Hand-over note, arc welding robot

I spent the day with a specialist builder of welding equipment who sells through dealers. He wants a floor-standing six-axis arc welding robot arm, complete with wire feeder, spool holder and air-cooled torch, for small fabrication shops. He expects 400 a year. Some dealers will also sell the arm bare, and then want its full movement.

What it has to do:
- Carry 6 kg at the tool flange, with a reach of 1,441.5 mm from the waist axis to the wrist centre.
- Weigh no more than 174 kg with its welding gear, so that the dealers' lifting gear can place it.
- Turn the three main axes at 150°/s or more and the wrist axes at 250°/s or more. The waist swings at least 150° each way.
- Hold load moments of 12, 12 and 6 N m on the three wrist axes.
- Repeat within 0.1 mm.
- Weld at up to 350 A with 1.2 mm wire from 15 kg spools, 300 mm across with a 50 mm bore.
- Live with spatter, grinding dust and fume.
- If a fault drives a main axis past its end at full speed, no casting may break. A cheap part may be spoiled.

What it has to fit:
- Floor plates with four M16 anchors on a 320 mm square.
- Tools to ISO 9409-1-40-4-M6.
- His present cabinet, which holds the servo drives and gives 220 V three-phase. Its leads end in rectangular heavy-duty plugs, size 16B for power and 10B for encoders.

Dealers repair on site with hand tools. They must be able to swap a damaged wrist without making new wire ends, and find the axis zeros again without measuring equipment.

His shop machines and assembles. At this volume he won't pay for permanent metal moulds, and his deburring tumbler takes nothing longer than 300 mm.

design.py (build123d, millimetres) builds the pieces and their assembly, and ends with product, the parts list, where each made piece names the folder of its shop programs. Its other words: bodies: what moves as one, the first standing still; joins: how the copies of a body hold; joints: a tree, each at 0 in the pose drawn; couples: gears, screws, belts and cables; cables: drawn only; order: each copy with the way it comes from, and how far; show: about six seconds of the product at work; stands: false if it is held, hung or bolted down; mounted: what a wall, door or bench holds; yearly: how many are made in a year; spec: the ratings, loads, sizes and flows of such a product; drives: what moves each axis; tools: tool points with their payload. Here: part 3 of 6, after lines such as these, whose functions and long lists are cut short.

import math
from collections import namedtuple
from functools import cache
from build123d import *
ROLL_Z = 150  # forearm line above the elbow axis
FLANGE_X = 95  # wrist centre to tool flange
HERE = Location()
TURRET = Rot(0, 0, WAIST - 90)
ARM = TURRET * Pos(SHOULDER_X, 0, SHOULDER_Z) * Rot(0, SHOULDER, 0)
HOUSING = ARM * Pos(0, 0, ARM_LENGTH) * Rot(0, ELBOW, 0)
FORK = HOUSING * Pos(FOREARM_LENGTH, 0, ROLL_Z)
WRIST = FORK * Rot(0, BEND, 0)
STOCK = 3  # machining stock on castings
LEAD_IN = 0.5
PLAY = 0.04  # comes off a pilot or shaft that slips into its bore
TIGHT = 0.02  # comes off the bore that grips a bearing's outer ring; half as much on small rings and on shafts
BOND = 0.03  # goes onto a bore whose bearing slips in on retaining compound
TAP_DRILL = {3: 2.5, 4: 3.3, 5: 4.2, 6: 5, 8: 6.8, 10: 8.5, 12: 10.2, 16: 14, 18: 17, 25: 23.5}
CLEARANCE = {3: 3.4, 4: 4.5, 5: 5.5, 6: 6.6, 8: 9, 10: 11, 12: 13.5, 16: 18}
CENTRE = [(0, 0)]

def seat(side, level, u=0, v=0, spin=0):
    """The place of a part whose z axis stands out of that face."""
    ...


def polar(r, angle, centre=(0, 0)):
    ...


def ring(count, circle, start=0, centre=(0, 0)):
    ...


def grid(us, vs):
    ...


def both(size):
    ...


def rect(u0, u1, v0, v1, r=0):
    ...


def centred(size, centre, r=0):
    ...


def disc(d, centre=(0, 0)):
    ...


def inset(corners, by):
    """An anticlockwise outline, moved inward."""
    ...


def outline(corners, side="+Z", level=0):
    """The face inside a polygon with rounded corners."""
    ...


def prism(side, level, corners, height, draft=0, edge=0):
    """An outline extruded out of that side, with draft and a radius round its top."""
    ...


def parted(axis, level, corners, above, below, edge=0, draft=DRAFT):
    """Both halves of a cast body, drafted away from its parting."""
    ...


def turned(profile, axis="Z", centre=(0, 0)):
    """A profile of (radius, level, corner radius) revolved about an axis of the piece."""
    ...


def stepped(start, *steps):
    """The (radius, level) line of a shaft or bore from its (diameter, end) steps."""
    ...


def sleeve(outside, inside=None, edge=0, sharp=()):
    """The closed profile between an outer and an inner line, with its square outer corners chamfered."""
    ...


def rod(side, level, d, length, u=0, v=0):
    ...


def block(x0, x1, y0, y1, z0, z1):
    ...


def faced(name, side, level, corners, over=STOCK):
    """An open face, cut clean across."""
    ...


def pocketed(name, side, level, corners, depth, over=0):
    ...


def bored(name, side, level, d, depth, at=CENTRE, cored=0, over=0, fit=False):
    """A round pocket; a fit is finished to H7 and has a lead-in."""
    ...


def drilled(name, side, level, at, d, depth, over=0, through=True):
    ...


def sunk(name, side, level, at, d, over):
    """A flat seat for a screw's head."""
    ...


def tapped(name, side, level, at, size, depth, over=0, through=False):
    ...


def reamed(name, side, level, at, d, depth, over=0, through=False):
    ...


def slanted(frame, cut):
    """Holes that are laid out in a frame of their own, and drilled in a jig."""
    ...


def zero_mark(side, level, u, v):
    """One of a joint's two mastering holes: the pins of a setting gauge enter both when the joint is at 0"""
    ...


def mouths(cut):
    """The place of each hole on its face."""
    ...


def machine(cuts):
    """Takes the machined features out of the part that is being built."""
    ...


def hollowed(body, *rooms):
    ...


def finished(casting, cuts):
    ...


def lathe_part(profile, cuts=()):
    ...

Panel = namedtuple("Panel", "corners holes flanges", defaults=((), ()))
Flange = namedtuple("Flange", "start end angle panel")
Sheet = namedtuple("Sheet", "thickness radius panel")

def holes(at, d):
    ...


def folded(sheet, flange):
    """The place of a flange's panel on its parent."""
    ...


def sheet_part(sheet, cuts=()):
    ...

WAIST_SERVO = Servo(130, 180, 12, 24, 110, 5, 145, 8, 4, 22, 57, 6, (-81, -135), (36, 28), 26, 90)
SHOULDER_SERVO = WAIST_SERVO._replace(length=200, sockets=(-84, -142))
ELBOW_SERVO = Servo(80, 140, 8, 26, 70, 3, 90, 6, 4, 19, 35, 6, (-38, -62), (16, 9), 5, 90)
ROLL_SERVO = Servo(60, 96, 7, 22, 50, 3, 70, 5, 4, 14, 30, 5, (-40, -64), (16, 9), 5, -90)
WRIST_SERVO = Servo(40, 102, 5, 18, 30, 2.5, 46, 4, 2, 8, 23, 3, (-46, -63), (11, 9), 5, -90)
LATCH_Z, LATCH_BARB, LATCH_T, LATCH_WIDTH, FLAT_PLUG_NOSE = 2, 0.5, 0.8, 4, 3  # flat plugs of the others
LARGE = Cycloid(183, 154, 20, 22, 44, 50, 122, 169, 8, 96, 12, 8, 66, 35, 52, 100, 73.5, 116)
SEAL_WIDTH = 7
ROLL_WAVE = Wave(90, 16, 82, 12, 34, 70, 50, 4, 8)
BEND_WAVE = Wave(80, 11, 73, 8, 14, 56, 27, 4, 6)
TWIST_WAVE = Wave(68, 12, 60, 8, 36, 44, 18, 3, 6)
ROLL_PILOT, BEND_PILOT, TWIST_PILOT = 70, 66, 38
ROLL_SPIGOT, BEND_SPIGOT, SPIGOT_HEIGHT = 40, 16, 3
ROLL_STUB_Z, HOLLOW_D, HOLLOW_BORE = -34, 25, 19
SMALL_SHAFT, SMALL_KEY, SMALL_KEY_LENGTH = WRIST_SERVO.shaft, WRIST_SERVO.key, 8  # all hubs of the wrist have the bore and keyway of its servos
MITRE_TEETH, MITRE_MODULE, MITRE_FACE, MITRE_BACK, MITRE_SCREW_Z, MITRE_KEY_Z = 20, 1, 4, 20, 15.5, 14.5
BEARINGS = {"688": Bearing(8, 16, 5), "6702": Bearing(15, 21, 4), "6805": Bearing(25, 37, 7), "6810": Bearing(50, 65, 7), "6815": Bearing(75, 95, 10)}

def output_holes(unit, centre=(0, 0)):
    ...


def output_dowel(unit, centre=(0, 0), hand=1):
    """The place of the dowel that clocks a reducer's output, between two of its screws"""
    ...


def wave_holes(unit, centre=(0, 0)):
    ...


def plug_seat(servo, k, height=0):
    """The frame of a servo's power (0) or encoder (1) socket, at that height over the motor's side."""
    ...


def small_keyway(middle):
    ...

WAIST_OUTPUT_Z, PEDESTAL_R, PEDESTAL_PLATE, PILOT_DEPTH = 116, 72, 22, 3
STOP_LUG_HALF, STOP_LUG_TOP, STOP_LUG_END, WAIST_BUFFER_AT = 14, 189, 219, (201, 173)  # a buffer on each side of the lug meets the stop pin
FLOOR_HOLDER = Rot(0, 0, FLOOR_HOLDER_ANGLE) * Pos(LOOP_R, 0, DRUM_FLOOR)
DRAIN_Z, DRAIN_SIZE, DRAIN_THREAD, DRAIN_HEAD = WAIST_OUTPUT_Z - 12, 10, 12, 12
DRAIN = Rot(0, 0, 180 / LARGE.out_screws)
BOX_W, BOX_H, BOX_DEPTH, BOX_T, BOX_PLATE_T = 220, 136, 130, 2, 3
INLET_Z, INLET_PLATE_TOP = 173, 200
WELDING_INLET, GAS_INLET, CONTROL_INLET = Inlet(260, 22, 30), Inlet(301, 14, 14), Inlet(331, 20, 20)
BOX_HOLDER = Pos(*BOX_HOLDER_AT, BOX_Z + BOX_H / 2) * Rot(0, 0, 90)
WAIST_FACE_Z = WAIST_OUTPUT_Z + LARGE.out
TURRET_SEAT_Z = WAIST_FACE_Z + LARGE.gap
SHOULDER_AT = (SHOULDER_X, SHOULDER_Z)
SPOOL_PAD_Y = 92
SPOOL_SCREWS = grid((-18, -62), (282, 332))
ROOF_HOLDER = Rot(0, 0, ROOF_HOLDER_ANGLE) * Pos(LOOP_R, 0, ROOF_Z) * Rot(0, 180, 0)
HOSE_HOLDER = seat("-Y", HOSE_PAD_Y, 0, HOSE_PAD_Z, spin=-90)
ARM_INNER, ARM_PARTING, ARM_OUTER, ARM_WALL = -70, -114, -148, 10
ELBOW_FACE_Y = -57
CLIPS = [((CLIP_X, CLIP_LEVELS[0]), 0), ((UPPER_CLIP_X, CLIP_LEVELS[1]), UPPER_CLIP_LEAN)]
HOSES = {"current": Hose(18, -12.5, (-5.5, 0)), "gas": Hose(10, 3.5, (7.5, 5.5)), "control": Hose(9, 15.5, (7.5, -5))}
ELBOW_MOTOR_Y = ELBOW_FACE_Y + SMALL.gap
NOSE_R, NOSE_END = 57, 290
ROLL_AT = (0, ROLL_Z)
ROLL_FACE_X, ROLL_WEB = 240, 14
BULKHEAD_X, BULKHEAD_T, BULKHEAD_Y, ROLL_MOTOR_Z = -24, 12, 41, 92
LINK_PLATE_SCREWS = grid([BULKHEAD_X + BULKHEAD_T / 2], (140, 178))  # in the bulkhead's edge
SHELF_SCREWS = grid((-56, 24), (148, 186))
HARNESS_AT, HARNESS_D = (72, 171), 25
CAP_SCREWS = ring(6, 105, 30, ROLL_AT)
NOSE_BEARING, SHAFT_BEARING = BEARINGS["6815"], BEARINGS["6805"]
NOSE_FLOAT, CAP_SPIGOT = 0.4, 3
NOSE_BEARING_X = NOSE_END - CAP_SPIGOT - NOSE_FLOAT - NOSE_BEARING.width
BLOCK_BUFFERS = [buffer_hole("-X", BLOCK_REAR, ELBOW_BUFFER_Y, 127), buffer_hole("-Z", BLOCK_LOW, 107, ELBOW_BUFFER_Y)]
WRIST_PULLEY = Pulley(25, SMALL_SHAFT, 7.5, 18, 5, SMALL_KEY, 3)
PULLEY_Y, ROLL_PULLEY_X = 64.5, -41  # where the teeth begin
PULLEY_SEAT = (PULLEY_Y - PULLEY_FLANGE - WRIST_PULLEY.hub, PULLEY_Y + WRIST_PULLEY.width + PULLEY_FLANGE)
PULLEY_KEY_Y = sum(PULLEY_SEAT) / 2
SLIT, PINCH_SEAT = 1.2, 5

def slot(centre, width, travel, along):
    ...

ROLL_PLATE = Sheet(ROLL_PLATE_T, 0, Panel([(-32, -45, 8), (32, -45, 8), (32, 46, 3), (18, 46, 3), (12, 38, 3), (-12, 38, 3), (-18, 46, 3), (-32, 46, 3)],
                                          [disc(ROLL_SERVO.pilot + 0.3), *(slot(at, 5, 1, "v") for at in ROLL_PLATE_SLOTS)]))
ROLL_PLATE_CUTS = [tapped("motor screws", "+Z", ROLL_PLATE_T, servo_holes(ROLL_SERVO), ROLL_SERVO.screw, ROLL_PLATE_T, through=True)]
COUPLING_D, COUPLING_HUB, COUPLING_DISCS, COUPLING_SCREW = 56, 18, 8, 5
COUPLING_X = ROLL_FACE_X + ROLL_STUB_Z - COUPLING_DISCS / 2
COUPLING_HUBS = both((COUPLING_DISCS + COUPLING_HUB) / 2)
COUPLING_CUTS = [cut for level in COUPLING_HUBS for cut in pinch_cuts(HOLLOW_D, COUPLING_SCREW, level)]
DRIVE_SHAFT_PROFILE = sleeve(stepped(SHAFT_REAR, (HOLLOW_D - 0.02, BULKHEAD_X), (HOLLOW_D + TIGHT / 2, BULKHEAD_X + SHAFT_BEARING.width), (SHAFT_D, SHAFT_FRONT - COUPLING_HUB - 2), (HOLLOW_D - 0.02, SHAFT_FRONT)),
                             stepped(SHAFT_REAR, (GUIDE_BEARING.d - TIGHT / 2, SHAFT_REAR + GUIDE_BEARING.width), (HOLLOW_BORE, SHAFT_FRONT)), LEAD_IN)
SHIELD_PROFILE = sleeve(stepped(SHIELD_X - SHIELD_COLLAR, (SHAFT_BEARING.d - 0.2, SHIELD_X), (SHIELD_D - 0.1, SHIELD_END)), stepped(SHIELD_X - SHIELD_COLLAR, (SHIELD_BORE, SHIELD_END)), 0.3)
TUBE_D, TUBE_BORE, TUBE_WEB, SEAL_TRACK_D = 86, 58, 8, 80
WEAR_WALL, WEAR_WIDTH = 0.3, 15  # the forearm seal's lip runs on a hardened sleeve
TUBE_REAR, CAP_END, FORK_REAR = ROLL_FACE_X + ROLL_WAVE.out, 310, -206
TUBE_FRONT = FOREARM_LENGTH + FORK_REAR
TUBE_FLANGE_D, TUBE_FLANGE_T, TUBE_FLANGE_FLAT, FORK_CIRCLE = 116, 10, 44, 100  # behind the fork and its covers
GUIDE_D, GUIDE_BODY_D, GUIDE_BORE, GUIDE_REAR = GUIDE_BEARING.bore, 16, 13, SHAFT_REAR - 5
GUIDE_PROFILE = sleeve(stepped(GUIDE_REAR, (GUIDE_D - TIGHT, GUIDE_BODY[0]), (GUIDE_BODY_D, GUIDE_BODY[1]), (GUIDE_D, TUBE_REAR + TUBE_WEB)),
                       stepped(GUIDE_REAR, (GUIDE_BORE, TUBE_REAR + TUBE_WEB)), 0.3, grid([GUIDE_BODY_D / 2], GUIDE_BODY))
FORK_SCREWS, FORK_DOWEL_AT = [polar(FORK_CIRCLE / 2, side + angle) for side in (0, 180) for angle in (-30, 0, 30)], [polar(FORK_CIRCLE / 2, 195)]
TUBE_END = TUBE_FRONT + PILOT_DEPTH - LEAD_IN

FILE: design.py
TUBE_PROFILE = sleeve(stepped(TUBE_REAR - SPIGOT_HEIGHT, (ROLL_SPIGOT - PLAY, TUBE_REAR), (NOSE_BEARING.bore + TIGHT / 2, NOSE_BEARING_X + NOSE_BEARING.width), (SEAL_TRACK_D, CAP_END + 1), (TUBE_D, TUBE_FRONT - TUBE_FLANGE_T),
                              (TUBE_FLANGE_D, TUBE_FRONT), (TUBE_D - PLAY, TUBE_END)),
                      stepped(TUBE_REAR - SPIGOT_HEIGHT, (GUIDE_D + 0.1, TUBE_REAR + TUBE_WEB), (TUBE_BORE, TUBE_END)), LEAD_IN, [((GUIDE_D + 0.1) / 2, TUBE_REAR + TUBE_WEB)])
TUBE_CUTS = [drilled("roll output screws", "-Z", TUBE_REAR, output_holes(ROLL_WAVE), CLEARANCE[4], TUBE_WEB), reamed("roll output dowel", "-Z", TUBE_REAR, output_dowel(ROLL_WAVE), 4, TUBE_WEB, through=True),
             drilled("fork screws", "+Z", TUBE_FRONT, FORK_SCREWS, CLEARANCE[6], TUBE_FLANGE_T), reamed("fork dowel", "+Z", TUBE_FRONT, FORK_DOWEL_AT, 4, TUBE_FLANGE_T, through=True),
             *(pocketed("flange flat", "+Z", TUBE_FRONT, centred((100, 20), (0, v), 10), TUBE_FLANGE_T + 0.5) for v in both(TUBE_FLANGE_FLAT + 10))]
TUBE_MARK, CAP_MARK = zero_mark("-X", -TUBE_D / 2, 0, CAP_END + 10), zero_mark("-X", -NOSE_R, 0, NOSE_END + 6)
CAP_PROFILE = sleeve(stepped(NOSE_END - CAP_SPIGOT, (NOSE_BEARING.d - PLAY, NOSE_END), (2 * NOSE_R, CAP_END - 3)) + [(NOSE_R - 3, CAP_END)],
                     stepped(NOSE_END - CAP_SPIGOT, (90, CAP_END - SEAL_WIDTH), (NOSE_BEARING.d, CAP_END)), LEAD_IN)
# The room between bearing and seal is packed with grease, and topped up through this plug
CAP_PORT = slanted(Rot(0, 0, 120), tapped("grease plug", "+X", NOSE_R, [(0, NOSE_END + 6)], 6, 13, through=True))
CAP_HOLES = [(y, z - ROLL_Z) for y, z in CAP_SCREWS]
CAP_CUTS = [sunk("screw heads", "+Z", CAP_END - 5, CAP_HOLES, 7.5, 5), drilled("screws", "+Z", CAP_END - 5, CAP_HOLES, CLEARANCE[4], CAP_END - 5 - NOSE_END)]


def make_roll_motor_plate():
    return sheet_part(ROLL_PLATE, ROLL_PLATE_CUTS)


def make_drive_shaft():
    return lathe_part(DRIVE_SHAFT_PROFILE)


def make_shaft_shield():
    return lathe_part(SHIELD_PROFILE)


def make_roll_coupling():
    """Two clamp hubs with the disc pack between them, about z = 0."""
    gap, end = COUPLING_DISCS / 2, COUPLING_DISCS / 2 + COUPLING_HUB
    outside = stepped(-end, (COUPLING_D, -gap), (44, -1), (COUPLING_D - 2, 1), (44, gap), (COUPLING_D, end))
    with BuildPart() as coupling:
        revolve(outline(sleeve(outside, stepped(-end, (HOLLOW_D, end)), LEAD_IN), "+Y"), Axis.Z)
        add([block(0, COUPLING_D, *both(SLIT / 2), z - COUPLING_HUB / 2, z + COUPLING_HUB / 2) for z in COUPLING_HUBS], mode=Mode.SUBTRACT)
        machine(COUPLING_CUTS)
    return coupling.part


def make_guide_tube():
    return lathe_part(GUIDE_PROFILE)


def make_guide_bush():
    """Pushed over the tube's end, z = 0, where the leads twist."""
    return lathe_part(sleeve(stepped(-2, (GUIDE_D + 3, 4)), stepped(-2, (GUIDE_BORE - 0.4, 0), (GUIDE_D - 0.5, 4)), 0.5))


def make_forearm_tube():
    return lathe_part(TUBE_PROFILE, [*TUBE_CUTS, TUBE_MARK])


def make_wear_sleeve():
    """It is pressed up to the tube's shoulder, z = 0."""
    return lathe_part(rect((SEAL_TRACK_D - TIGHT) / 2, SEAL_TRACK_D / 2 + WEAR_WALL, -WEAR_WIDTH, 0))


def make_nose_cap():
    return lathe_part(CAP_PROFILE, [*CAP_CUTS, CAP_MARK, CAP_PORT])


# ---------------------------------------------------------------- plugs of the wrist leads
# The leads part in the elbow, so that the roll belt comes off over their tails, and in the forearm, so that the wrist comes off whole.
# Each place has a pair for power and brakes and a wider one for the encoders. A socket's flange bears on z = 0, and its plug comes from +z with the latch on +x.
LINK_WIDTHS, LINK_T, LINK_BACK, LINK_FRONT, LINK_TOP = (23, 29), 9, 10, 7, 15
LINK_PLATE_T, LINK_PLATE_X, LINK_PLATE_SPAN, LINK_Y, LINK_LEVELS = 2, -29, (124, 190), 53, (174, 142)
# A rubber cradle holds the forearm's pair. It slides out to the tube's mouth, with the slack that is coiled behind it.
CRADLE_X, CRADLE_T, CRADLE_SQUEEZE, CRADLE_PLACES = TUBE_END - 88, 8, 0.4, both(10)[::-1]
CRADLE_SHEET = Sheet(CRADLE_T, 0, Panel(disc(TUBE_BORE + CRADLE_SQUEEZE), [centred((wide - CRADLE_SQUEEZE, LINK_T - CRADLE_SQUEEZE), (0, v), 0.5) for wide, v in zip(LINK_WIDTHS, CRADLE_PLACES)]))


def link_sheet():
    """An angle on the bulkhead's edge, drawn with its foot's underside on z = 0, in the elbow's x and -z."""
    t, (low, high) = LINK_PLATE_T, LINK_PLATE_SPAN
    root, middle = LINK_PLATE_X + 2 * t, LINK_Y - BULKHEAD_Y - 2 * t
    leg = Panel([(0, 0), (high - low, 0), (high - low, middle + 9, 3), (0, middle + 9, 3)], [centred((wide + 0.3, LINK_T + 0.3), (high - z, middle), 0.3) for wide, z in zip(LINK_WIDTHS, LINK_LEVELS)])
    foot = [(root, -high), (BULKHEAD_X + BULKHEAD_T, -high, 3), (BULKHEAD_X + BULKHEAD_T, -low, 3), (root, -low)]
    return Sheet(t, t, Panel(foot, holes([(x, -z) for x, z in LINK_PLATE_SCREWS], CLEARANCE[4]), [Flange(foot[0][:2], foot[3][:2], 90, leg)]))


def make_plug_bracket():
    return sheet_part(link_sheet())


def make_plug_cradle():
    return sheet_part(CRADLE_SHEET)


def link_cavity(wide, play=0):
    """One corner is cut off, so that the plug goes in one way only."""
    x, y = (LINK_T - 3 - play) / 2, (wide - 6 - play) / 2
    return [(-x, -y), (x, -y), (x, y - 2), (x - 2, y), (-x, y)]


def make_link_socket(wide):
    """Its two ears snap behind a panel."""
    half, ear = wide / 2, -LINK_PLATE_T - 0.05
    with BuildPart() as socket:
        add(block(*both(LINK_T / 2), *both(half), -LINK_BACK, LINK_FRONT))
        add(block(*both(LINK_T / 2), *both(half + 1.5), 0, 1.2))
        for way in (1, -1):
            add(block(*both(LATCH_WIDTH / 2 + 0.6), *sorted((way * (half - 1.8), way * half)), 1 - LINK_BACK, ear + 0.6), mode=Mode.SUBTRACT)
            add(prism("+X", -LATCH_WIDTH / 2, [(way * y, z) for y, z in ((half - LATCH_T, 1 - LINK_BACK), (half, 1 - LINK_BACK), (half, ear - 3), (half + 0.65, ear), (half - LATCH_T, ear))], LATCH_WIDTH))
        add(prism("+Z", 1, link_cavity(wide), LINK_FRONT), mode=Mode.SUBTRACT)
        add(block(LINK_T / 2 - LATCH_BARB, LINK_T, *both(LATCH_WIDTH / 2 + 0.2), 0.4, LATCH_Z), mode=Mode.SUBTRACT)
    return socket.part


def make_link_plug(wide):
    arm = LINK_T / 2 + 0.05
    latch = [(arm - 1, LINK_TOP), (arm - 1, LINK_TOP - 1), (arm, LINK_TOP - 1), (arm, LATCH_Z - 0.02), (arm - LATCH_BARB, LATCH_Z - 0.02), (arm, 0.6), (arm + LATCH_T, 0.6), (arm + LATCH_T, LINK_TOP)]
    with BuildPart() as plug:
        add(block(-LINK_T / 2, LINK_T / 2 - 0.8, *both(wide / 2 - 2), LINK_FRONT, LINK_TOP))
        add(prism("-Z", LINK_FRONT, link_cavity(wide, 0.1), LINK_FRONT - 1.5))
        add(prism("+Y", -LATCH_WIDTH / 2, latch, LATCH_WIDTH))
    return plug.part


# ---------------------------------------------------------------- wrist fork, with its origin at the wrist centre
FORK_Y, FORK_NOSE, SLOT_Y, SLOT_X = 58, 45, 35.5, -97
FORK_OUTLINE = [(FORK_REAR, -48, 11), (-100, -48, 400), (FORK_NOSE, -45, 24), (FORK_NOSE, 45, 24), (-100, 48, 400), (FORK_REAR, 48, 11)]
FORK_WALL = 11
MOTOR_POCKET = rect(FORK_REAR + FORK_WALL, -105, -33, 33, 5)
BEND_MOTOR_X, TWIST_MOTOR_X, WRIST_PLATE_T = -127.5, -172.5, 4
BEND_SEAT_Y = FORK_Y - BEND_WAVE.case
WRIST_Y, WRIST_R, WRIST_FACE_X = BEND_SEAT_Y - BEND_WAVE.out, 36, 42
WRIST_PLATE_SLOTS = grid([0], both(38))
FORK_COVER_SCREWS = [(x, way * z) for x, z in ((33, 32), (-90, 39), (-197, 39)) for way in (1, -1)]

PIVOT_BEARING, CROSS_BEARING = BEARINGS["6810"], BEARINGS["688"]
PIVOT_Y, PIVOT_CORE = 48, 53
FORK_DOWEL_HOLE, FORK_MARK = reamed("tube dowel", "-X", FORK_REAR, FORK_DOWEL_AT, 4, 6), zero_mark("+Z", 46, 0, -41)
FORK_CUTS = [
    *(cut for side, y, motor in (("+Y", FORK_Y, TWIST_MOTOR_X), ("-Y", -FORK_Y, BEND_MOTOR_X)) for cut in (
        faced("cover face", side, y, rect(FORK_REAR - STOCK - 2, FORK_NOSE + 2, -50, 50)),
        tapped("cover screws", side, y, FORK_COVER_SCREWS, 4, 9),
        tapped("motor plate screws", side, y, [(motor, z) for _, z in WRIST_PLATE_SLOTS], 4, 9))),
    bored("pivot bearing seat", "+Y", FORK_Y, PIVOT_BEARING.d + BOND, FORK_Y - PIVOT_Y, cored=PIVOT_CORE, fit=True),
    bored("trunnion passage", "+Y", PIVOT_Y, 59, PIVOT_Y - SLOT_Y + 1, cored=PIVOT_CORE),
    bored("bend reducer seat", "-Y", -FORK_Y, BEND_WAVE.d, BEND_WAVE.case, cored=60, fit=True),
    bored("bend reducer passage", "-Y", -BEND_SEAT_Y, BEND_PILOT, BEND_SEAT_Y - SLOT_Y + 1, cored=60),
    tapped("bend reducer screws", "-Y", -BEND_SEAT_Y, wave_holes(BEND_WAVE), 3, 7),
    faced("tube face", "-X", FORK_REAR, rect(*both(FORK_Y + 2), -48, 48)),
    bored("tube pilot", "-X", FORK_REAR, TUBE_D, PILOT_DEPTH, fit=True),
    bored("lead passage", "-X", FORK_REAR + PILOT_DEPTH, 64, FORK_WALL - PILOT_DEPTH + 1),
    tapped("tube screws", "-X", FORK_REAR, FORK_SCREWS, 6, FORK_WALL + 1, through=True),
    FORK_DOWEL_HOLE]


@cache
def fork_body():
    side, rear = FORK_Y + STOCK, FORK_REAR - STOCK
    plan = [(rear, -side, 3), (FORK_NOSE + 0.3, -side, 3), (FORK_NOSE + 0.3, -SLOT_Y, 4), (SLOT_X, -SLOT_Y, 3), (SLOT_X, SLOT_Y, 3), (FORK_NOSE + 0.3, SLOT_Y, 4), (FORK_NOSE + 0.3, side, 3), (rear, side, 3)]
    with BuildPart() as fork:
        add(parted("Z", 0, plan, 50, 50, 0, 1))
        add(prism("+Y", -side - 1, [(u - (STOCK + 1) * (u == FORK_REAR) + (u == FORK_NOSE), v, r) for u, v, r in FORK_OUTLINE], 2 * side + 2), mode=Mode.INTERSECT)
    return fork.part


def fork_hollows(beyond=4):
    reach = FORK_Y + beyond
    return [prism("+Y", -reach, MOTOR_POCKET, 2 * reach), turned(sleeve(stepped(-reach, (60, 0), (PIVOT_CORE, reach))), "Y")]


@cache
def fork_casting():
    return hollowed(fork_body(), *fork_hollows())


def make_wrist_fork():
    return finished(fork_casting(), [*FORK_CUTS, FORK_MARK])


FORK_COVER_FRONT, FORK_COVER_REAR, FORK_COVER_RAMP, FORK_COVER_WALL, FORK_COVER_SEAT = 78, 87, (-120, -100), 3.5, 70
FORK_COVER_RIM = FORK_Y - 2
FORK_COVER_CUTS = [
    faced("joint face", "-Y", FORK_Y, rect(FORK_REAR - 2, FORK_NOSE + 2, -50, 50), 2),
    sunk("screw heads", "+Y", FORK_COVER_SEAT, FORK_COVER_SCREWS, 8, FORK_COVER_REAR - FORK_COVER_SEAT + 1),
    drilled("screws", "+Y", FORK_COVER_SEAT, FORK_COVER_SCREWS, CLEARANCE[4], FORK_COVER_SEAT - FORK_Y)]


def fork_cover_form(wall, edge):
    """The cover's outside, or with a wall the room in it: high over the motors, low over the belt."""
    rim, (start, end) = FORK_COVER_RIM, FORK_COVER_RAMP
    high, low = FORK_COVER_REAR - wall, FORK_COVER_FRONT - wall
    with BuildPart() as form:
        add(prism("+Y", rim, inset(FORK_OUTLINE, wall), high - rim + 2, 2))
        add(prism("+Z", -60, [(-220, rim - 1), (60, rim - 1), (60, low), (end - wall / 4, low, 10), (start - wall / 4, high, 10), (-220, high)], 120), mode=Mode.INTERSECT)
        crown = form.faces().filter_by(lambda face: face.normal_at().Y > 0.5)
        fillet([e for face in crown for e in face.edges() if abs(e.center().Z) > 1 or not FORK_REAR + 20 < e.center().X < FORK_NOSE - 20], edge)
    return form.part


def fork_cover_room():
    """Each screw's boss runs out into the nearest walls."""
    bosses = [rect(x - 7 - 12 * (x < FORK_REAR + 20), x + 7 + 12 * (x > 0), *sorted((z - math.copysign(7, z), z + math.copysign(20, z))), 6) for x, z in FORK_COVER_SCREWS]
    return hollowed(fork_cover_form(FORK_COVER_WALL, 2), *(prism("-Y", FORK_COVER_REAR, boss, FORK_COVER_REAR - FORK_COVER_RIM, 2) for boss in bosses))


def fork_cover_body():
    return fork_cover_form(0, 5)


def fork_cover_casting():
    return hollowed(fork_cover_body(), fork_cover_room())


def make_fork_cover():
    return finished(fork_cover_casting(), FORK_COVER_CUTS)


WRIST_PLATE = Sheet(WRIST_PLATE_T, 0, Panel([(-9, -43, 4), (9, -43, 4), (22, -20, 6), (22, 20, 6), (9, 43, 4), (-9, 43, 4), (-22, 20, 6), (-22, -20, 6)],
                                            [disc(WRIST_SERVO.pilot + 0.3), *(slot(at, CLEARANCE[4], 1.5, "u") for at in WRIST_PLATE_SLOTS)]))
WRIST_PLATE_CUTS = [tapped("motor screws", "+Z", WRIST_PLATE_T, ring(WRIST_SERVO.screws, WRIST_SERVO.circle, -45), WRIST_SERVO.screw, WRIST_PLATE_T, through=True)]


def make_wrist_motor_plate():
    return sheet_part(WRIST_PLATE, WRIST_PLATE_CUTS)


# ---------------------------------------------------------------- wrist body, twist drive and tool flange
TRUNNION_SPIGOT, TRUNNION_END, WRIST_WALL = 36, 57, 8  # the bend reducer's screws go in through the trunnion's bore
TRUNNION_SCREWS = ring(4, 43, 45)
# A lip seal in the trunnion's end, greased as it goes in, runs on the cross shaft's hardened and ground collar and keeps the twist belt dry
CROSS_COLLAR_D, CROSS_SEAL_D, CROSS_SEAL_WIDTH = 10, 18, 4
CROSS_LIP_Y = TRUNNION_END - CROSS_SEAL_WIDTH - 2
WRIST_OUTLINE = [(-WRIST_R, -WRIST_R, WRIST_R), (WRIST_FACE_X, -WRIST_R, 3), (WRIST_FACE_X, WRIST_R, 3), (-WRIST_R, WRIST_R, WRIST_R)]
WRIST_CUTS = [
    bored("trunnion pilot", "+Y", WRIST_Y, TRUNNION_SPIGOT, 2 * WRIST_Y - WRIST_WALL, fit=True),
    tapped("trunnion screws", "+Y", WRIST_Y, TRUNNION_SCREWS, 3, 8),
    bored("bend output pilot", "-Y", -WRIST_Y, BEND_SPIGOT, WRIST_WALL + 1, fit=True),
    drilled("bend output screws", "-Y", -WRIST_Y, output_holes(BEND_WAVE), CLEARANCE[4], WRIST_WALL),
    reamed("bend output dowel", "-Y", -WRIST_Y, output_dowel(BEND_WAVE, hand=-1), 3, WRIST_WALL, through=True),
    bored("twist reducer pilot", "+X", WRIST_FACE_X, TWIST_PILOT, 15, fit=True),
    bored("mitre gear room", "+X", WRIST_FACE_X - 15, 24, WRIST_FACE_X - 15 - 3),
    tapped("twist reducer screws", "+X", WRIST_FACE_X, wave_holes(TWIST_WAVE), 3, 8)]
WRIST_MARKS = [zero_mark("+Z", WRIST_R, 0, -24), zero_mark("+Z", WRIST_R, 30, 0)]  # of bend and twist
# The mitre gears run in 12 cm3 of the twist reducer's grease, lithium EP NLGI 2. It goes in above them, and out by a plug below and beyond them
WRIST_FILL, WRIST_VENT = tapped("grease nipple", "+Z", WRIST_R, [(9, 9)], 6, 8), tapped("vent plug", "-Z", -WRIST_R, [(9, -15)], 6, 8)
WRIST_GREASE_CUTS = [cut for port in (WRIST_FILL, WRIST_VENT) for cut in (drilled("grease way", port.side, port.level, port.at, TAP_DRILL[port.d], 24), port)]
TRUNNION_PROFILE = sleeve(stepped(MITRE_BACK + 0.5, (TRUNNION_SPIGOT - PLAY, WRIST_Y), (PIVOT_BEARING.bore + TIGHT / 2, PIVOT_Y + PIVOT_BEARING.width), (53.5, TRUNNION_END)),
                          stepped(MITRE_BACK + 0.5, (CROSS_BEARING.d + BOND, CROSS_LIP_Y), (13, TRUNNION_END - CROSS_SEAL_WIDTH), (CROSS_SEAL_D, TRUNNION_END)), 0.3)
TRUNNION_CUTS = [drilled("screws", "+Z", TRUNNION_END, TRUNNION_SCREWS, CLEARANCE[3], TRUNNION_END - WRIST_Y)]
CROSS_SEAT_D, SPACER_D = SMALL_SHAFT + 0.008, 10.4  # k6; collar and spacer touch the inner rings only
SPACER_ENDS = (MITRE_BACK + CROSS_BEARING.width, CROSS_LIP_Y - CROSS_BEARING.width)
SPACER_PROFILE = sleeve(stepped(SPACER_ENDS[0], (SPACER_D, SPACER_ENDS[1])), stepped(SPACER_ENDS[0], (SMALL_SHAFT + 0.1, SPACER_ENDS[1])))
CROSS_SHAFT_CUTS = [small_keyway(MITRE_KEY_Z), small_keyway(PULLEY_KEY_Y)]
# Tool flange to ISO 9409-1-40-4-M6
TOOL_FLANGE_D, TOOL_RIM, TOOL_RECESS, TOOL_RECESS_DEPTH, TOOL_DOWEL = 57, 50, 25, 9, 6
TOOL_SCREWS, TOOL_DOWEL_AT = ring(4, 40, 45), ring(1, 40, 90)
TWIST_OUTPUT_X = WRIST_FACE_X + TWIST_WAVE.out
TOOL_FLANGE_PROFILE = sleeve(stepped(TWIST_OUTPUT_X - 3, (TOOL_FLANGE_D, FLANGE_X - 7), (TOOL_RIM, FLANGE_X)),
                             stepped(TWIST_OUTPUT_X - 3, (TWIST_WAVE.out_d, TWIST_OUTPUT_X), (8, FLANGE_X - TOOL_RECESS_DEPTH), (TOOL_RECESS, FLANGE_X)), LEAD_IN)
TOOL_FLANGE_CUTS = [drilled("output screws", "+Z", FLANGE_X - TOOL_RECESS_DEPTH, output_holes(TWIST_WAVE), CLEARANCE[3], FLANGE_X - TOOL_RECESS_DEPTH - TWIST_OUTPUT_X),
                    reamed("output dowel", "+Z", FLANGE_X - TOOL_RECESS_DEPTH, output_dowel(TWIST_WAVE), 3, FLANGE_X - TOOL_RECESS_DEPTH - TWIST_OUTPUT_X, through=True),
                    tapped("tool screws", "+Z", FLANGE_X, TOOL_SCREWS, 6, 11), reamed("tool dowel", "+Z", FLANGE_X, TOOL_DOWEL_AT, TOOL_DOWEL, 7)]
TOOL_FLANGE_MARK = zero_mark("+Y", TOOL_FLANGE_D / 2, 0, TWIST_OUTPUT_X + 4)


def make_wrist_body():
    with BuildPart() as body:
        add(prism("+Y", -WRIST_Y, WRIST_OUTLINE, 2 * WRIST_Y))
        machine(WRIST_CUTS + WRIST_MARKS + WRIST_GREASE_CUTS)
    return body.part


def make_trunnion():
    return lathe_part(TRUNNION_PROFILE, TRUNNION_CUTS)


def make_bearing_spacer():
    return lathe_part(SPACER_PROFILE)


def cross_shaft_profile(stock=0):
    """With that much for grinding on the diameters of the bearings' seat and the collar."""
    return sleeve(stepped(8, (SMALL_SHAFT - 0.02, MITRE_BACK), (CROSS_SEAT_D + stock, CROSS_LIP_Y), (CROSS_COLLAR_D + stock, PULLEY_SEAT[0]), (SMALL_SHAFT - 0.02, PULLEY_SEAT[1])),
                  edge=0.3, sharp=[((CROSS_SEAT_D + stock) / 2, MITRE_BACK)])


def make_cross_shaft():
    return lathe_part(cross_shaft_profile(), CROSS_SHAFT_CUTS)


def make_tool_flange():
    return lathe_part(TOOL_FLANGE_PROFILE, [*TOOL_FLANGE_CUTS, TOOL_FLANGE_MARK])


# ---------------------------------------------------------------- torch and its bracket, in the wrist's frame
BRACKET_X, BRACKET_T, BRACKET_Y, BRACKET_Z, BRACKET_END = 108, 16, 22, 116, 236
TORCH_Z, TORCH_GRIP_D, CLAMP_FROM, CLAMP_LENGTH, CLAMP_HALF, CLAMP_GAP = 152, 38, 196, 32, 29, 1
TORCH_SPACER_PROFILE = sleeve(stepped(FLANGE_X - 4, (TOOL_RECESS - PLAY, FLANGE_X), (56, BRACKET_X), (TOOL_RECESS - PLAY, BRACKET_X + 3)), edge=LEAD_IN)
TORCH_SPACER_CUTS = [drilled("screws", "+Z", BRACKET_X, TOOL_SCREWS, CLEARANCE[6], BRACKET_X - FLANGE_X), drilled("dowel", "+Z", BRACKET_X, TOOL_DOWEL_AT, TOOL_DOWEL + 0.2, BRACKET_X - FLANGE_X)]
BRACKET_OUTLINE = [(BRACKET_X, -26, 2), (BRACKET_X + BRACKET_T, -26, 2), (BRACKET_X + BRACKET_T, BRACKET_Z - BRACKET_T, 12), (BRACKET_END, BRACKET_Z - BRACKET_T, 2), (BRACKET_END, BRACKET_Z, 2), (BRACKET_X, BRACKET_Z, 12)]
CLAMP_MIDDLE = CLAMP_FROM + CLAMP_LENGTH / 2
CLAMP_END_PLAY = 0.3  # at each end of saddle and cap, between the collars of the torch's mount
SADDLE_FROM, SADDLE_LENGTH = CLAMP_FROM + CLAMP_END_PLAY, CLAMP_LENGTH - 2 * CLAMP_END_PLAY
SADDLE_SCREWS, PINCH_SCREWS = grid([CLAMP_MIDDLE], both(13)), grid([CLAMP_MIDDLE], both(24))
SADDLE_DOWELS = [(CLAMP_MIDDLE + 10 * way, 15 * way) for way in (-1, 1)]
SADDLE_DOWEL_HOLES = reamed("saddle dowels", "+Z", BRACKET_Z, SADDLE_DOWELS, 4, 8)
KEY_PIN_HOLE = reamed("key pin", "+Z", TORCH_Z - TORCH_GRIP_D / 2, [(CLAMP_MIDDLE, 0)], 4, 12, over=1)  # its pin clocks the torch
BRACKET_CUTS = [
    bored("spacer pilot", "-X", BRACKET_X, TOOL_RECESS, 3.5, fit=True),
    reamed("dowel", "-X", BRACKET_X, TOOL_DOWEL_AT, TOOL_DOWEL, 8),
    drilled("flange screws", "-X", BRACKET_X, TOOL_SCREWS, CLEARANCE[6], BRACKET_T),
    sunk("screw heads", "+X", BRACKET_X + BRACKET_T - 7, TOOL_SCREWS, 11, 7),
    drilled("saddle screws", "+Z", BRACKET_Z, SADDLE_SCREWS, CLEARANCE[6], BRACKET_T),
    SADDLE_DOWEL_HOLES]
GRIP_AT = (0, TORCH_Z)
SADDLE_OUTLINE = [(-BRACKET_Y, BRACKET_Z, 2), (BRACKET_Y, BRACKET_Z, 2), (CLAMP_HALF, TORCH_Z - 20, 8), (CLAMP_HALF, TORCH_Z - CLAMP_GAP / 2, 1), (-CLAMP_HALF, TORCH_Z - CLAMP_GAP / 2, 1), (-CLAMP_HALF, TORCH_Z - 20, 8)]
CAP_OUTLINE = [(-CLAMP_HALF, TORCH_Z + CLAMP_GAP / 2, 1), (CLAMP_HALF, TORCH_Z + CLAMP_GAP / 2, 1), (CLAMP_HALF, TORCH_Z + 26, 20), (-CLAMP_HALF, TORCH_Z + 26, 20)]
GRIP = bored("torch seat", "+X", SADDLE_FROM + SADDLE_LENGTH, TORCH_GRIP_D, SADDLE_LENGTH, [GRIP_AT])
SADDLE_CUTS = [GRIP, tapped("bracket screws", "-Z", BRACKET_Z, SADDLE_SCREWS, 6, 11), tapped("pinch screws", "+Z", TORCH_Z - CLAMP_GAP / 2, PINCH_SCREWS, 5, 11),
               reamed("dowels", "-Z", BRACKET_Z, SADDLE_DOWELS, 4, 9), KEY_PIN_HOLE]
TORCH_CAP_CUTS = [GRIP, sunk("screw heads", "+Z", TORCH_Z + 11, PINCH_SCREWS, 11, 16), drilled("pinch screws", "+Z", TORCH_Z + 11, PINCH_SCREWS, CLEARANCE[5], 11)]
TORCH_TAIL_X, NECK_START, NECK_BEND_X, NECK_BEND, NECK_D, NECK_RUN, NOZZLE_LENGTH = 150, 362, 418, 45, 19, 80, 84
NOZZLE = Pos(NECK_BEND_X, 0, TORCH_Z) * Rot(0, 90 + NECK_BEND, 0) * Pos(0, 0, NECK_RUN)


def make_torch_spacer():
    return lathe_part(TORCH_SPACER_PROFILE, TORCH_SPACER_CUTS)


def make_torch_bracket():
    with BuildPart() as bracket:
        add(prism("+Y", -BRACKET_Y, BRACKET_OUTLINE, 2 * BRACKET_Y))
        machine(BRACKET_CUTS)
    return bracket.part


def make_torch_saddle():
    with BuildPart() as saddle:
        add(prism("+X", SADDLE_FROM, SADDLE_OUTLINE, SADDLE_LENGTH))
        machine(SADDLE_CUTS)
    return saddle.part


def make_torch_cap():
    with BuildPart() as cap:
        add(prism("+X", SADDLE_FROM, CAP_OUTLINE, SADDLE_LENGTH))
        machine(TORCH_CAP_CUTS)
    return cap.part


def torch_section(start, *steps, bore=5, cuts=()):
    return lathe_part(sleeve(stepped(start, *steps), stepped(start, (bore, steps[-1][1])), 1), cuts)


def make_torch_sleeve():
    return torch_section(TORCH_TAIL_X, (42, 174))


def make_torch_nut():
    return torch_section(174, (33, 180), (37, 188), (31, CLAMP_FROM - 4))


def make_collision_mount():
    key_hole = drilled("key pin", "-Y", -TORCH_GRIP_D / 2, [(0, CLAMP_MIDDLE)], KEY_PIN_HOLE.d + 0.02, 5, 1)
    return torch_section(CLAMP_FROM - 4, (44, CLAMP_FROM), (TORCH_GRIP_D, CLAMP_FROM + CLAMP_LENGTH), (42, 240), (47, 290), cuts=[key_hole])


def make_torch_bellows():
    return torch_section(290, (46, 296), (40, 300), (46, 306), (40, 310), (44, 315))


def make_neck_holder():
    return torch_section(315, (26, 335), (33, 354), (26, NECK_START))


def make_torch_neck():
    end = NOZZLE.position
    with BuildPart() as neck:
        with BuildLine():
            FilletPolyline((NECK_START, 0, TORCH_Z), (NECK_BEND_X, 0, TORCH_Z), end, radius=70)
        with BuildSketch(Plane((NECK_START, 0, TORCH_Z), z_dir=(1, 0, 0))):
            Circle(NECK_D / 2)
            Circle(2.5, mode=Mode.SUBTRACT)
        sweep()
    return neck.part


def make_contact_tip():
    """Tip holder, gas diffuser and contact tip for 1.2 mm wire."""
    return lathe_part(sleeve(stepped(0, (19, 16), (16, 40), (8, NOZZLE_LENGTH - 2)), stepped(0, (5, 40), (1.3, NOZZLE_LENGTH - 2)), 0.5))


def make_gas_nozzle():
    return lathe_part([(8, 16), (10.5, 16), (11, 62), (8.5, NOZZLE_LENGTH), (7, NOZZLE_LENGTH), (8, 62)])


# ---------------------------------------------------------------- wire feeder and its shelf
FEEDER_X, FEEDER_Y, FEEDER_H, FEEDER_T, FEEDER_FOOT = 126, 92, 164, 1.5, 6
SHELF_T, SHELF_Z, SHELF_EDGE_Y = 5, 248, 122
FEEDER_AT = (-9, 48)
FEEDER = HOUSING * Pos(*FEEDER_AT, SHELF_Z + FEEDER_FOOT)
FEEDER_FEET = grid(both(90), both(52))
FEEDER_SCREWS = [(FEEDER_AT[0] + x, FEEDER_AT[1] + y) for x, y in FEEDER_FEET]
WIRE_AT, PARTITION_Y, FEED_ROLL_D, OUTLET_D, OUTLET_LENGTH = (46, 98), 14, 30, 16, 12
DRIVE_PLATE_Y, MOTOR_SIDE_Y = WIRE_AT[0] - 6, PARTITION_Y - FEEDER_T
DRIVE_SCREWS, VALVE_SCREWS, DOOR_SCREWS = [(-30, 60), (30, 60), (0, 112)], grid((66, 94), [33]), grid(both(90), [7])
LATCH_OPENING = rect(-11, 5, 21, 61, 2)
FEEDER_CUTS = [tapped("feet", "-Z", -FEEDER_FOOT, FEEDER_FEET, 6, 10), tapped("door screws", "+Z", FEEDER_H - FEEDER_T, DOOR_SCREWS, 4, 8, through=True),
               drilled("drive screws", "+Y", PARTITION_Y, DRIVE_SCREWS, CLEARANCE[5], FEEDER_T), drilled("valve screws", "+Y", PARTITION_Y, VALVE_SCREWS, CLEARANCE[3], FEEDER_T)]
FEED_MOTOR_CUTS = [tapped("drive screws", "+Y", MOTOR_SIDE_Y, DRIVE_SCREWS, 5, 10)]
GAS_VALVE_CUTS = [tapped("valve screws", "+Y", MOTOR_SIDE_Y, VALVE_SCREWS, 3, 8)]
FEED_ROLLS = grid(both(26), (WIRE_AT[1] - FEED_ROLL_D / 2 - 0.5, WIRE_AT[1] + FEED_ROLL_D / 2 + 0.5))
FEEDER_INLETS = {"gas": (20, 36), "control": (-30, 24), "limit": (-66, 24)}
INLET_D, INLET_REACH, CONTROL_PLUG_D, CONTROL_PLUG_LENGTH = 20, 16, 28, 66
TERMINAL_AT, TERMINAL_D, TERMINAL_DROP, TERMINAL_Z = (-30, 24), 28, 42, -28  # the welding lead's insulated terminal hangs through the table
SHELF_REAR, SHELF_FRONT, LIP_ENDS = -128, 104, (-106, -8)
# The lip runs back into a tail, on the side away from the lower arm, so that no edge of the shelf passes the welding lead as the elbow folds back.
TAIL_END, TAIL_LOW, TAIL_HIGH, LIP_HOLE = -202, 162, 190, (-47, 204)
TAIL_HOLE = (TAIL_END + 10, TAIL_HIGH - 9)  # for the clip that holds the welding lead
# An ear of the upright carries a safety switch, which sees the arm's band when the elbow passes -113 degrees
LIMIT_AT, LIMIT_D, LIMIT_LENGTH = (-108, 87), 18, 40
SHELF_CUTS = [tapped("limit switch", "-Y", ELBOW_FACE_Y - SHELF_T, [(LIMIT_AT[0], LIMIT_AT[1] - SHELF_Z + SHELF_T)], LIMIT_D, SHELF_T, through=True)]


def shelf_sheet():
    """Drawn with the table's underside on z = 0, in the elbow's x and y."""
    edge, t, (rear, front) = ELBOW_FACE_Y + SHELF_T, SHELF_T, LIP_ENDS
    top = SHELF_Z - 2 * t  # where the flats of upright and lip begin

    def upright(x, z, r=0):
        return SHELF_FRONT - x, top - z, r

    def lip(x, z, r=0):
        return x - rear, top - z, r

    ear_x, ear_z = LIMIT_AT
    side = Panel([upright(SHELF_FRONT, top), upright(SHELF_REAR, top), upright(SHELF_REAR, ear_z - 17, 17), upright(ear_x + 15, ear_z - 17, 15), upright(ear_x + 15, 132, 10),
                  upright(40, 132, 10), upright(44, 186, 16), upright(SHELF_FRONT, 206, 8)], holes([upright(x, z)[:2] for x, z in SHELF_SCREWS], CLEARANCE[6]))
    tail = Panel([lip(rear, top), lip(front, top), lip(front, TAIL_HIGH, 12), lip(-45, TAIL_LOW, 12), lip(TAIL_END, TAIL_LOW, 8), lip(TAIL_END, TAIL_HIGH, 6), lip(-88, TAIL_HIGH, 3), lip(rear, 222, 6)],
                 holes([lip(*LIP_HOLE)[:2]], 12) + holes([lip(*TAIL_HOLE)[:2]], CLEARANCE[5]))
    near = SHELF_EDGE_Y - 2 * t
    table = [(SHELF_REAR, edge), (SHELF_FRONT, edge), (SHELF_FRONT, SHELF_EDGE_Y, 8), (front + 6, SHELF_EDGE_Y, 2), (front + 6, near - 6, 2), (front, near - 6, 2), (front, near), (rear, near), (rear, near - 6, 2), (SHELF_REAR, near - 6, 4)]
    openings = holes(FEEDER_SCREWS, CLEARANCE[6]) + [disc(TERMINAL_D + 4, (FEEDER_AT[0] + TERMINAL_AT[0], FEEDER_AT[1] + TERMINAL_AT[1]))]
    return Sheet(t, t, Panel(table, openings, [Flange((rear, near), (front, near), -90, tail), Flange((SHELF_FRONT, edge), (SHELF_REAR, edge), -90, side)]))


def make_feeder_shelf():
    return sheet_part(shelf_sheet(), SHELF_CUTS)


def make_limit_switch():
    """Its sensing face is z = 0, flush with the upright."""
    return lathe_part(sleeve(stepped(0, (LIMIT_D, LIMIT_LENGTH - 8), (12, LIMIT_LENGTH)), edge=LEAD_IN))


def make_control_plug():
    """Its ring screws onto the feeder's socket, which ends at z = 0."""
    end = CONTROL_PLUG_LENGTH - 12
    return lathe_part(sleeve(stepped(-12, (CONTROL_PLUG_D, 6), (CONTROL_PLUG_D - 3, end - 14), (CONTROL_PLUG_D - 1, end)), stepped(-12, (INLET_D, 0), (HOSES["control"].d, end)), 1))


def make_feeder_case():
    x, y, t = FEEDER_X - FEEDER_T, FEEDER_Y - FEEDER_T, FEEDER_T
    with BuildPart() as case:
        add(prism("+X", -x, rect(-FEEDER_Y, y, 0, FEEDER_H - t, 3), 2 * x))
        add(block(t - x, x - t, t - FEEDER_Y, PARTITION_Y - t, t, FEEDER_H - 2 * t), mode=Mode.SUBTRACT)
        add(block(t - x, x - t, PARTITION_Y, FEEDER_Y, t, FEEDER_H - 2 * t), mode=Mode.SUBTRACT)
        add([rod("+Z", -FEEDER_FOOT, 22, 16, *at) for at in FEEDER_FEET])
        add([rod("-Z", FEEDER_H - t, 9, 8, *at) for at in DOOR_SCREWS])
        add([rod("-X", -x, INLET_D, INLET_REACH, *at) for at in FEEDER_INLETS.values()])
        add(rod("-Z", 0, TERMINAL_D, TERMINAL_DROP, *TERMINAL_AT))
        add(prism("+X", x, rect(-FEEDER_Y + 8, -8, 10, FEEDER_H - 12, 4), 1.5))
        add(rod("+X", -FEEDER_X, OUTLET_D, 2 * FEEDER_X, *WIRE_AT), mode=Mode.SUBTRACT)
        add(rod("-Y", PARTITION_Y, 24, t, -90, 40), mode=Mode.SUBTRACT)  # lead grommet in the partition
        add([block(u, u + 5, -FEEDER_Y, t - FEEDER_Y, 50, 110) for u in range(-100, -39, 12)], mode=Mode.SUBTRACT)  # vents
        machine(FEEDER_CUTS)
    return case.part


def make_feeder_door():
    x, y, t = FEEDER_X - FEEDER_T, FEEDER_Y - FEEDER_T, FEEDER_T
    with BuildPart() as door:
        add(prism("+X", -FEEDER_X, [(y - 8, 2), (FEEDER_Y, 2), (FEEDER_Y, FEEDER_H, 4), (0, FEEDER_H), (0, FEEDER_H - 8), (44, FEEDER_H - 34), (y - 8, FEEDER_H - 34)], 2 * FEEDER_X))
        add(prism("+X", -x, rect(-FEEDER_Y, y, 0, FEEDER_H - t, 2.5), 2 * x), mode=Mode.SUBTRACT)
        add(prism("+Y", y, LATCH_OPENING, t), mode=Mode.SUBTRACT)
        machine([drilled("screws", "+Z", FEEDER_H, DOOR_SCREWS, CLEARANCE[4], t)])
    return door.part


def make_feeder_latch():
    with BuildPart() as latch:
        add(prism("+Y", FEEDER_Y, inset(LATCH_OPENING, -4), 3))
        add(prism("-Y", FEEDER_Y, LATCH_OPENING, FEEDER_T))
        add(prism("-Y", FEEDER_Y - FEEDER_T, inset(LATCH_OPENING, -1), 8))
        add(prism("-Y", FEEDER_Y + 3, rect(-11, 5, 21, 42, 2), 2), mode=Mode.SUBTRACT)
    return latch.part


def feed_roll():
    r = FEED_ROLL_D / 2
    return turned([(0, -6), (r, -6), (r, -0.8), (r - 0.8, 0), (r, 0.8), (r, 6), (7, 6), (7, 12), (0, 12)])


def make_wire_drive():
    """The four-roll drive plate with its pressure arms, their tension knobs and the wire guides."""
    y, z = WIRE_AT
    with BuildPart() as drive:
        add(prism("+Y", PARTITION_Y, rect(-70, 70, z - 44, z + 40, 10), DRIVE_PLATE_Y - PARTITION_Y))
        for x in both(58):
            add(prism("+Y", DRIVE_PLATE_Y, rect(x - 9, x + 9, z - 14, z + 34, 3), 16))
            add(rod("+Z", z + 34, 18, 24, x, y))
        add([rod("+X", 67, OUTLET_D, FEEDER_X - 67 + OUTLET_LENGTH, y, z), rod("-X", -67, OUTLET_D, FEEDER_X - 67 + 20, y, z)])
        add([feed_roll().moved(seat("+Y", y, *at)) for at in FEED_ROLLS])
        add(rod("+X", -FEEDER_X - 20, 3, 2 * FEEDER_X + 20 + OUTLET_LENGTH, y, z), mode=Mode.SUBTRACT)
        machine([drilled("screws", "+Y", DRIVE_PLATE_Y, DRIVE_SCREWS, CLEARANCE[5], DRIVE_PLATE_Y - PARTITION_Y)])
    return drive.part


def make_feed_motor():
    y, z = MOTOR_SIDE_Y, WIRE_AT[1] - 20
    with BuildPart() as motor:
        add(prism("-Y", y, rect(-40, 40, z - 38, z + 44, 16), 52, 0, 4))
        add(rod("-X", -30, 62, 88, y - 36, z + 16))
        machine(FEED_MOTOR_CUTS)
    return motor.part


def make_gas_valve():
    with BuildPart() as valve:
        add(block(60, 100, MOTOR_SIDE_Y - 24, MOTOR_SIDE_Y, 24, 42))
        add(rod("+Z", 42, 22, 32, 80, 0))
        machine(GAS_VALVE_CUTS)
    return valve.part


def make_torch_plug():
    """Euro connector with its union nut and the cable's bend guard."""
    return lathe_part(sleeve([*stepped(0, (40, 8), (52, 30)), (22, 30), (20, 78)], stepped(0, (OUTLET_D, OUTLET_LENGTH + 1), (3, 78)), 1))


# ---------------------------------------------------------------- spool holder, in the turret's x and z
SPOOL_AT, SPOOL_T, SPOOL_STUD, STUD_LENGTH = (-178, 457), 8, 12, 27
GUARD_R, GUARD_DEPTH, GUARD_OPEN = 180, 118, (121, 224)
GUARD_T, GUARD_WALL = 3.2, 3  # floor and side, as a 6 mm sheet draws down
GUARD_TAPER, GUARD_CORNER = 10, 20
# The bracket is cranked outward, so that the elbow and the feeder pass inside the spool and the conduit's arm
CRANK_X, CRANK_Z, CRANK_WIDTH, CRANK_RISE, CRANK_OFFSET, SPOOL_BEND = -86, 262, 90, (18, 64), 70, 12
SPOOL_FOOT_Y = SPOOL_PAD_Y + SPOOL_T
SPOOL_Y = SPOOL_FOOT_Y + CRANK_OFFSET
# The coupling on the tab points along the wire as it leaves the spool.
TAB_FROM, TAB_WIDTH, TAB_SLOPE, TAB_ANGLE, TAB_LENGTH, CONDUIT_OUT = (-334, 666), 36, 22, 98, 122, 102


def spool_sheet():
    """Drawn from the turret's side: its z runs toward the turret, and the foot's outer face is z = 0."""
    bends, (low, high) = 2 * SPOOL_BEND + SPOOL_T, CRANK_RISE
    root_x, root_z, run, width = CRANK_X - bends, CRANK_Z + low, CRANK_OFFSET - bends, CRANK_WIDTH + high - low

    def raised(x, z, r=0):
        return z - root_z, root_x - x, r

    tab_ends = [raised(*end)[:2] for end in (TAB_FROM, polar(TAB_WIDTH, 180 + TAB_SLOPE, TAB_FROM))]
    tab = Panel([(0, 0), (TAB_WIDTH, 0), (TAB_WIDTH, TAB_LENGTH, 14), (0, TAB_LENGTH, 14)], holes([(TAB_WIDTH / 2, CONDUIT_OUT)], 13))
    plate = Panel([(0, 0), (width, 0), raised(-130, root_z + width, 3), raised(-130, 560, 16), *tab_ends, raised(-214, 564, 10), raised(-214, 378, 30), raised(-134, root_z, 6)],
                  holes([raised(*SPOOL_AT)[:2]], SPOOL_STUD + 0.5), [Flange(*tab_ends[::-1], -TAB_ANGLE, tab)])
    web = Panel([(0, 0), (CRANK_WIDTH, 0), (low + width, run), (low, run)], (), [Flange((low, run), (low + width, run), 90, plate)])
    foot = [(2, CRANK_Z, 4), (2, CRANK_Z + CRANK_WIDTH, 4), (CRANK_X, CRANK_Z + CRANK_WIDTH), (CRANK_X, CRANK_Z)]
    return Sheet(SPOOL_T, SPOOL_BEND, Panel(foot, holes(SPOOL_SCREWS, CLEARANCE[6]), [Flange(foot[3], foot[2], -90, web)]))


def last_panel(sheet, panel):
    """The place of the panel at the end of a chain of flanges."""
    return folded(sheet, panel.flanges[0]) * last_panel(sheet, panel.flanges[0].panel) if panel.flanges else HERE


def make_spool_bracket():
    return sheet_part(spool_sheet())


def guard_inside():
    return [(0, GUARD_T), (GUARD_R - GUARD_TAPER - GUARD_WALL + 0.1, GUARD_T, GUARD_CORNER - GUARD_T), (GUARD_R - GUARD_WALL, GUARD_DEPTH)]


def guard_cup():
    """The formed cup; its floor lies on z = 0."""
    return turned([(0, 0), (GUARD_R - GUARD_TAPER, 0, GUARD_CORNER), (GUARD_R, GUARD_DEPTH), *guard_inside()[::-1]])


def guard_opening():
    first, last = GUARD_OPEN
    return [polar(GUARD_R - 30, first), polar(GUARD_R + 40, first), polar(2 * GUARD_R, (first + last) / 2), polar(GUARD_R + 40, last), polar(GUARD_R - 30, last)]


def make_spool_guard():
    with BuildPart() as guard:
        add(guard_cup())
        add(prism("+Z", GUARD_CORNER, guard_opening(), GUARD_DEPTH), mode=Mode.SUBTRACT)
        machine([drilled("stud", "+Z", GUARD_T, CENTRE, SPOOL_STUD + 1, GUARD_T)])
    return guard.part


HUB_LENGTH = 172


def make_spool_spindle():
    """The fixed part of a braked hub for 300 mm spools; it stands on z = 0, with its stud below."""
    return lathe_part(sleeve(stepped(-STUD_LENGTH, (SPOOL_STUD, 0), (90, 4), (24, HUB_LENGTH - 10), (32, HUB_LENGTH - 2)), edge=0.5))


def make_spool_hub():
    with BuildPart() as hub:
        revolve(outline(sleeve(stepped(4, (122, 12), (84, 20), (50, 128), (76, 136), (62, HUB_LENGTH)), stepped(4, (24.1, HUB_LENGTH - 10.05), (36, HUB_LENGTH)), 1.5), "+Y"), Axis.Z)
        add([rod("+Z", 136, 12, 30, *at) for at in ring(8, 62)])  # grip ribs of the retaining nut
        add(rod("+Z", 12, 9, 22, 44.5))  # drive pin
    return hub.part


CONDUIT_TIP = 75


def make_conduit_coupling():
    """The wire enters its stud through a bell mouth."""
    inside = [(4.5, -STUD_LENGTH), (1.5, 10 - STUD_LENGTH), (1.5, CONDUIT_TIP)]
    return lathe_part(sleeve([*stepped(-STUD_LENGTH, (12, 0), (24, 8), (19, 16)), (11, 16), (11, 30), (6, CONDUIT_TIP)], inside, 0.5))


# ---------------------------------------------------------------- where the units sit
DRAIN_PIPE = DRAIN * seat("+X", 0, 0, DRAIN_Z)
WAIST_REDUCER = TURRET * seat("-Z", WAIST_FACE_Z)
WAIST_MOTOR = TURRET * seat("-Z", TURRET_SEAT_Z, spin=90)
SHOULDER_REDUCER = TURRET * seat("-Y", 0, *SHOULDER_AT)
SHOULDER_MOTOR = TURRET * seat("-Y", LARGE.gap, *SHOULDER_AT, spin=180)
ELBOW_REDUCER = HOUSING * seat("-Y", ELBOW_FACE_Y)
ELBOW_MOTOR = HOUSING * seat("-Y", ELBOW_MOTOR_Y)
ROLL_MOTOR = HOUSING * seat("-X", BULKHEAD_X, 0, ROLL_MOTOR_Z)
ROLL_AXIS = HOUSING * seat("+X", 0, *ROLL_AT)
ROLL_REDUCER = ROLL_AXIS * Pos(0, 0, ROLL_FACE_X)
BEND_MOTOR = FORK * seat("-Y", -FORK_Y, BEND_MOTOR_X, spin=-90)
TWIST_MOTOR = FORK * seat("+Y", FORK_Y, TWIST_MOTOR_X, spin=-90)
BEND_REDUCER = FORK * seat("+Y", -BEND_SEAT_Y)

CROSS_AXIS = WRIST * seat("+Y", 0)
TOOL_AXIS = WRIST * seat("+X", 0)
TWIST_REDUCER = TOOL_AXIS * Pos(0, 0, WRIST_FACE_X)
TORCH = WRIST * seat("+X", 0, *GRIP_AT)
FLIP = Rot(180, 0, 0)
OTHER_SIDE = FORK * FLIP
ROLL_MOTOR_WHEEL = ROLL_MOTOR * Pos(0, 0, BULKHEAD_X - ROLL_PULLEY_X)
ROLL_BELT, ROLL_WHEEL = (HOUSING * seat("-X", ROLL_PULLEY_X, *ROLL_AT, spin=spin) for spin in (-90, 50))
ROLL_COUPLING = ROLL_AXIS * Pos(0, 0, COUPLING_X)
MOTOR_WHEEL = Pos(0, 0, PULLEY_Y + WRIST_PULLEY.width - FORK_Y) * FLIP
BEND_WHEEL = FORK * seat("-Y", -PULLEY_Y)
CROSS_WHEEL = CROSS_AXIS * Pos(0, 0, PULLEY_Y)
TWIST_MITRE = TOOL_AXIS * Rot(0, 0, 180 / MITRE_TEETH)
SHAFT_KEYS = [shaft * Pos(0, 0, z) for shaft, z in ((CROSS_AXIS, MITRE_KEY_Z), (CROSS_AXIS, PULLEY_KEY_Y), (BEND_WHEEL, PULLEY_KEY_Y - PULLEY_Y), (TWIST_MITRE, MITRE_KEY_Z))]
SPOOL_PLATE = TURRET * seat("-Y", SPOOL_FOOT_Y)
SPOOL = TURRET * seat("+Y", SPOOL_Y, *SPOOL_AT)
CONDUIT_COUPLING = SPOOL_PLATE * last_panel(spool_sheet(), spool_sheet().panel) * Pos(TAB_WIDTH / 2, CONDUIT_OUT, SPOOL_T)
HARNESS_CLIPS = [ARM * seat("-Y", ARM_OUTER, *at, spin=lean) for at, lean in CLIPS]
HARNESS_GLAND = HOUSING * seat("-Y", ELBOW_FACE_Y, *HARNESS_AT)
PLUG_SIZES = WAIST_SERVO.socket_d
WAIST_PLUGS, SHOULDER_PLUGS = ([motor * plug_seat(servo, k, servo.socket_l) for k in (0, 1)] for motor, servo in ((WAIST_MOTOR, WAIST_SERVO), (SHOULDER_MOTOR, SHOULDER_SERVO)))
SMALL_MOTORS = {"Elbow": (ELBOW_MOTOR, ELBOW_SERVO), "Roll": (ROLL_MOTOR, ROLL_SERVO), "Bend": (BEND_MOTOR, WRIST_SERVO), "Twist": (TWIST_MOTOR, WRIST_SERVO)}
FLAT_PLUGS = {joint: [motor * plug_seat(servo, k) for k in (0, 1)] for joint, (motor, servo) in SMALL_MOTORS.items()}
ELBOW_LINKS = [HOUSING * seat("-X", LINK_PLATE_X, LINK_Y, z) for z in LINK_LEVELS]
FOREARM_LINKS = [ROLL_AXIS * Pos(0, v, CRADLE_X) * Rot(0, 0, math.copysign(90, v)) for v in CRADLE_PLACES]
LINKS = list(zip(ELBOW_LINKS, FOREARM_LINKS))  # power, then encoders
WELDING_PORT, GAS_PORT, CONTROL_PORT = (seat("-X", BOX_W / 2, inlet.y, INLET_Z) for inlet in (WELDING_INLET, GAS_INLET, CONTROL_INLET))
HOLDERS = [FLOOR_HOLDER, TURRET * ROOF_HOLDER, TURRET * HOSE_HOLDER, BOX_HOLDER]
BUFFERS = [*(seat(side, x, *WAIST_BUFFER_AT) for side, x in zip(("-X", "+X"), both(STOP_LUG_HALF))), *(HOUSING * mouths(cut)[0] for cut in BLOCK_BUFFERS)]
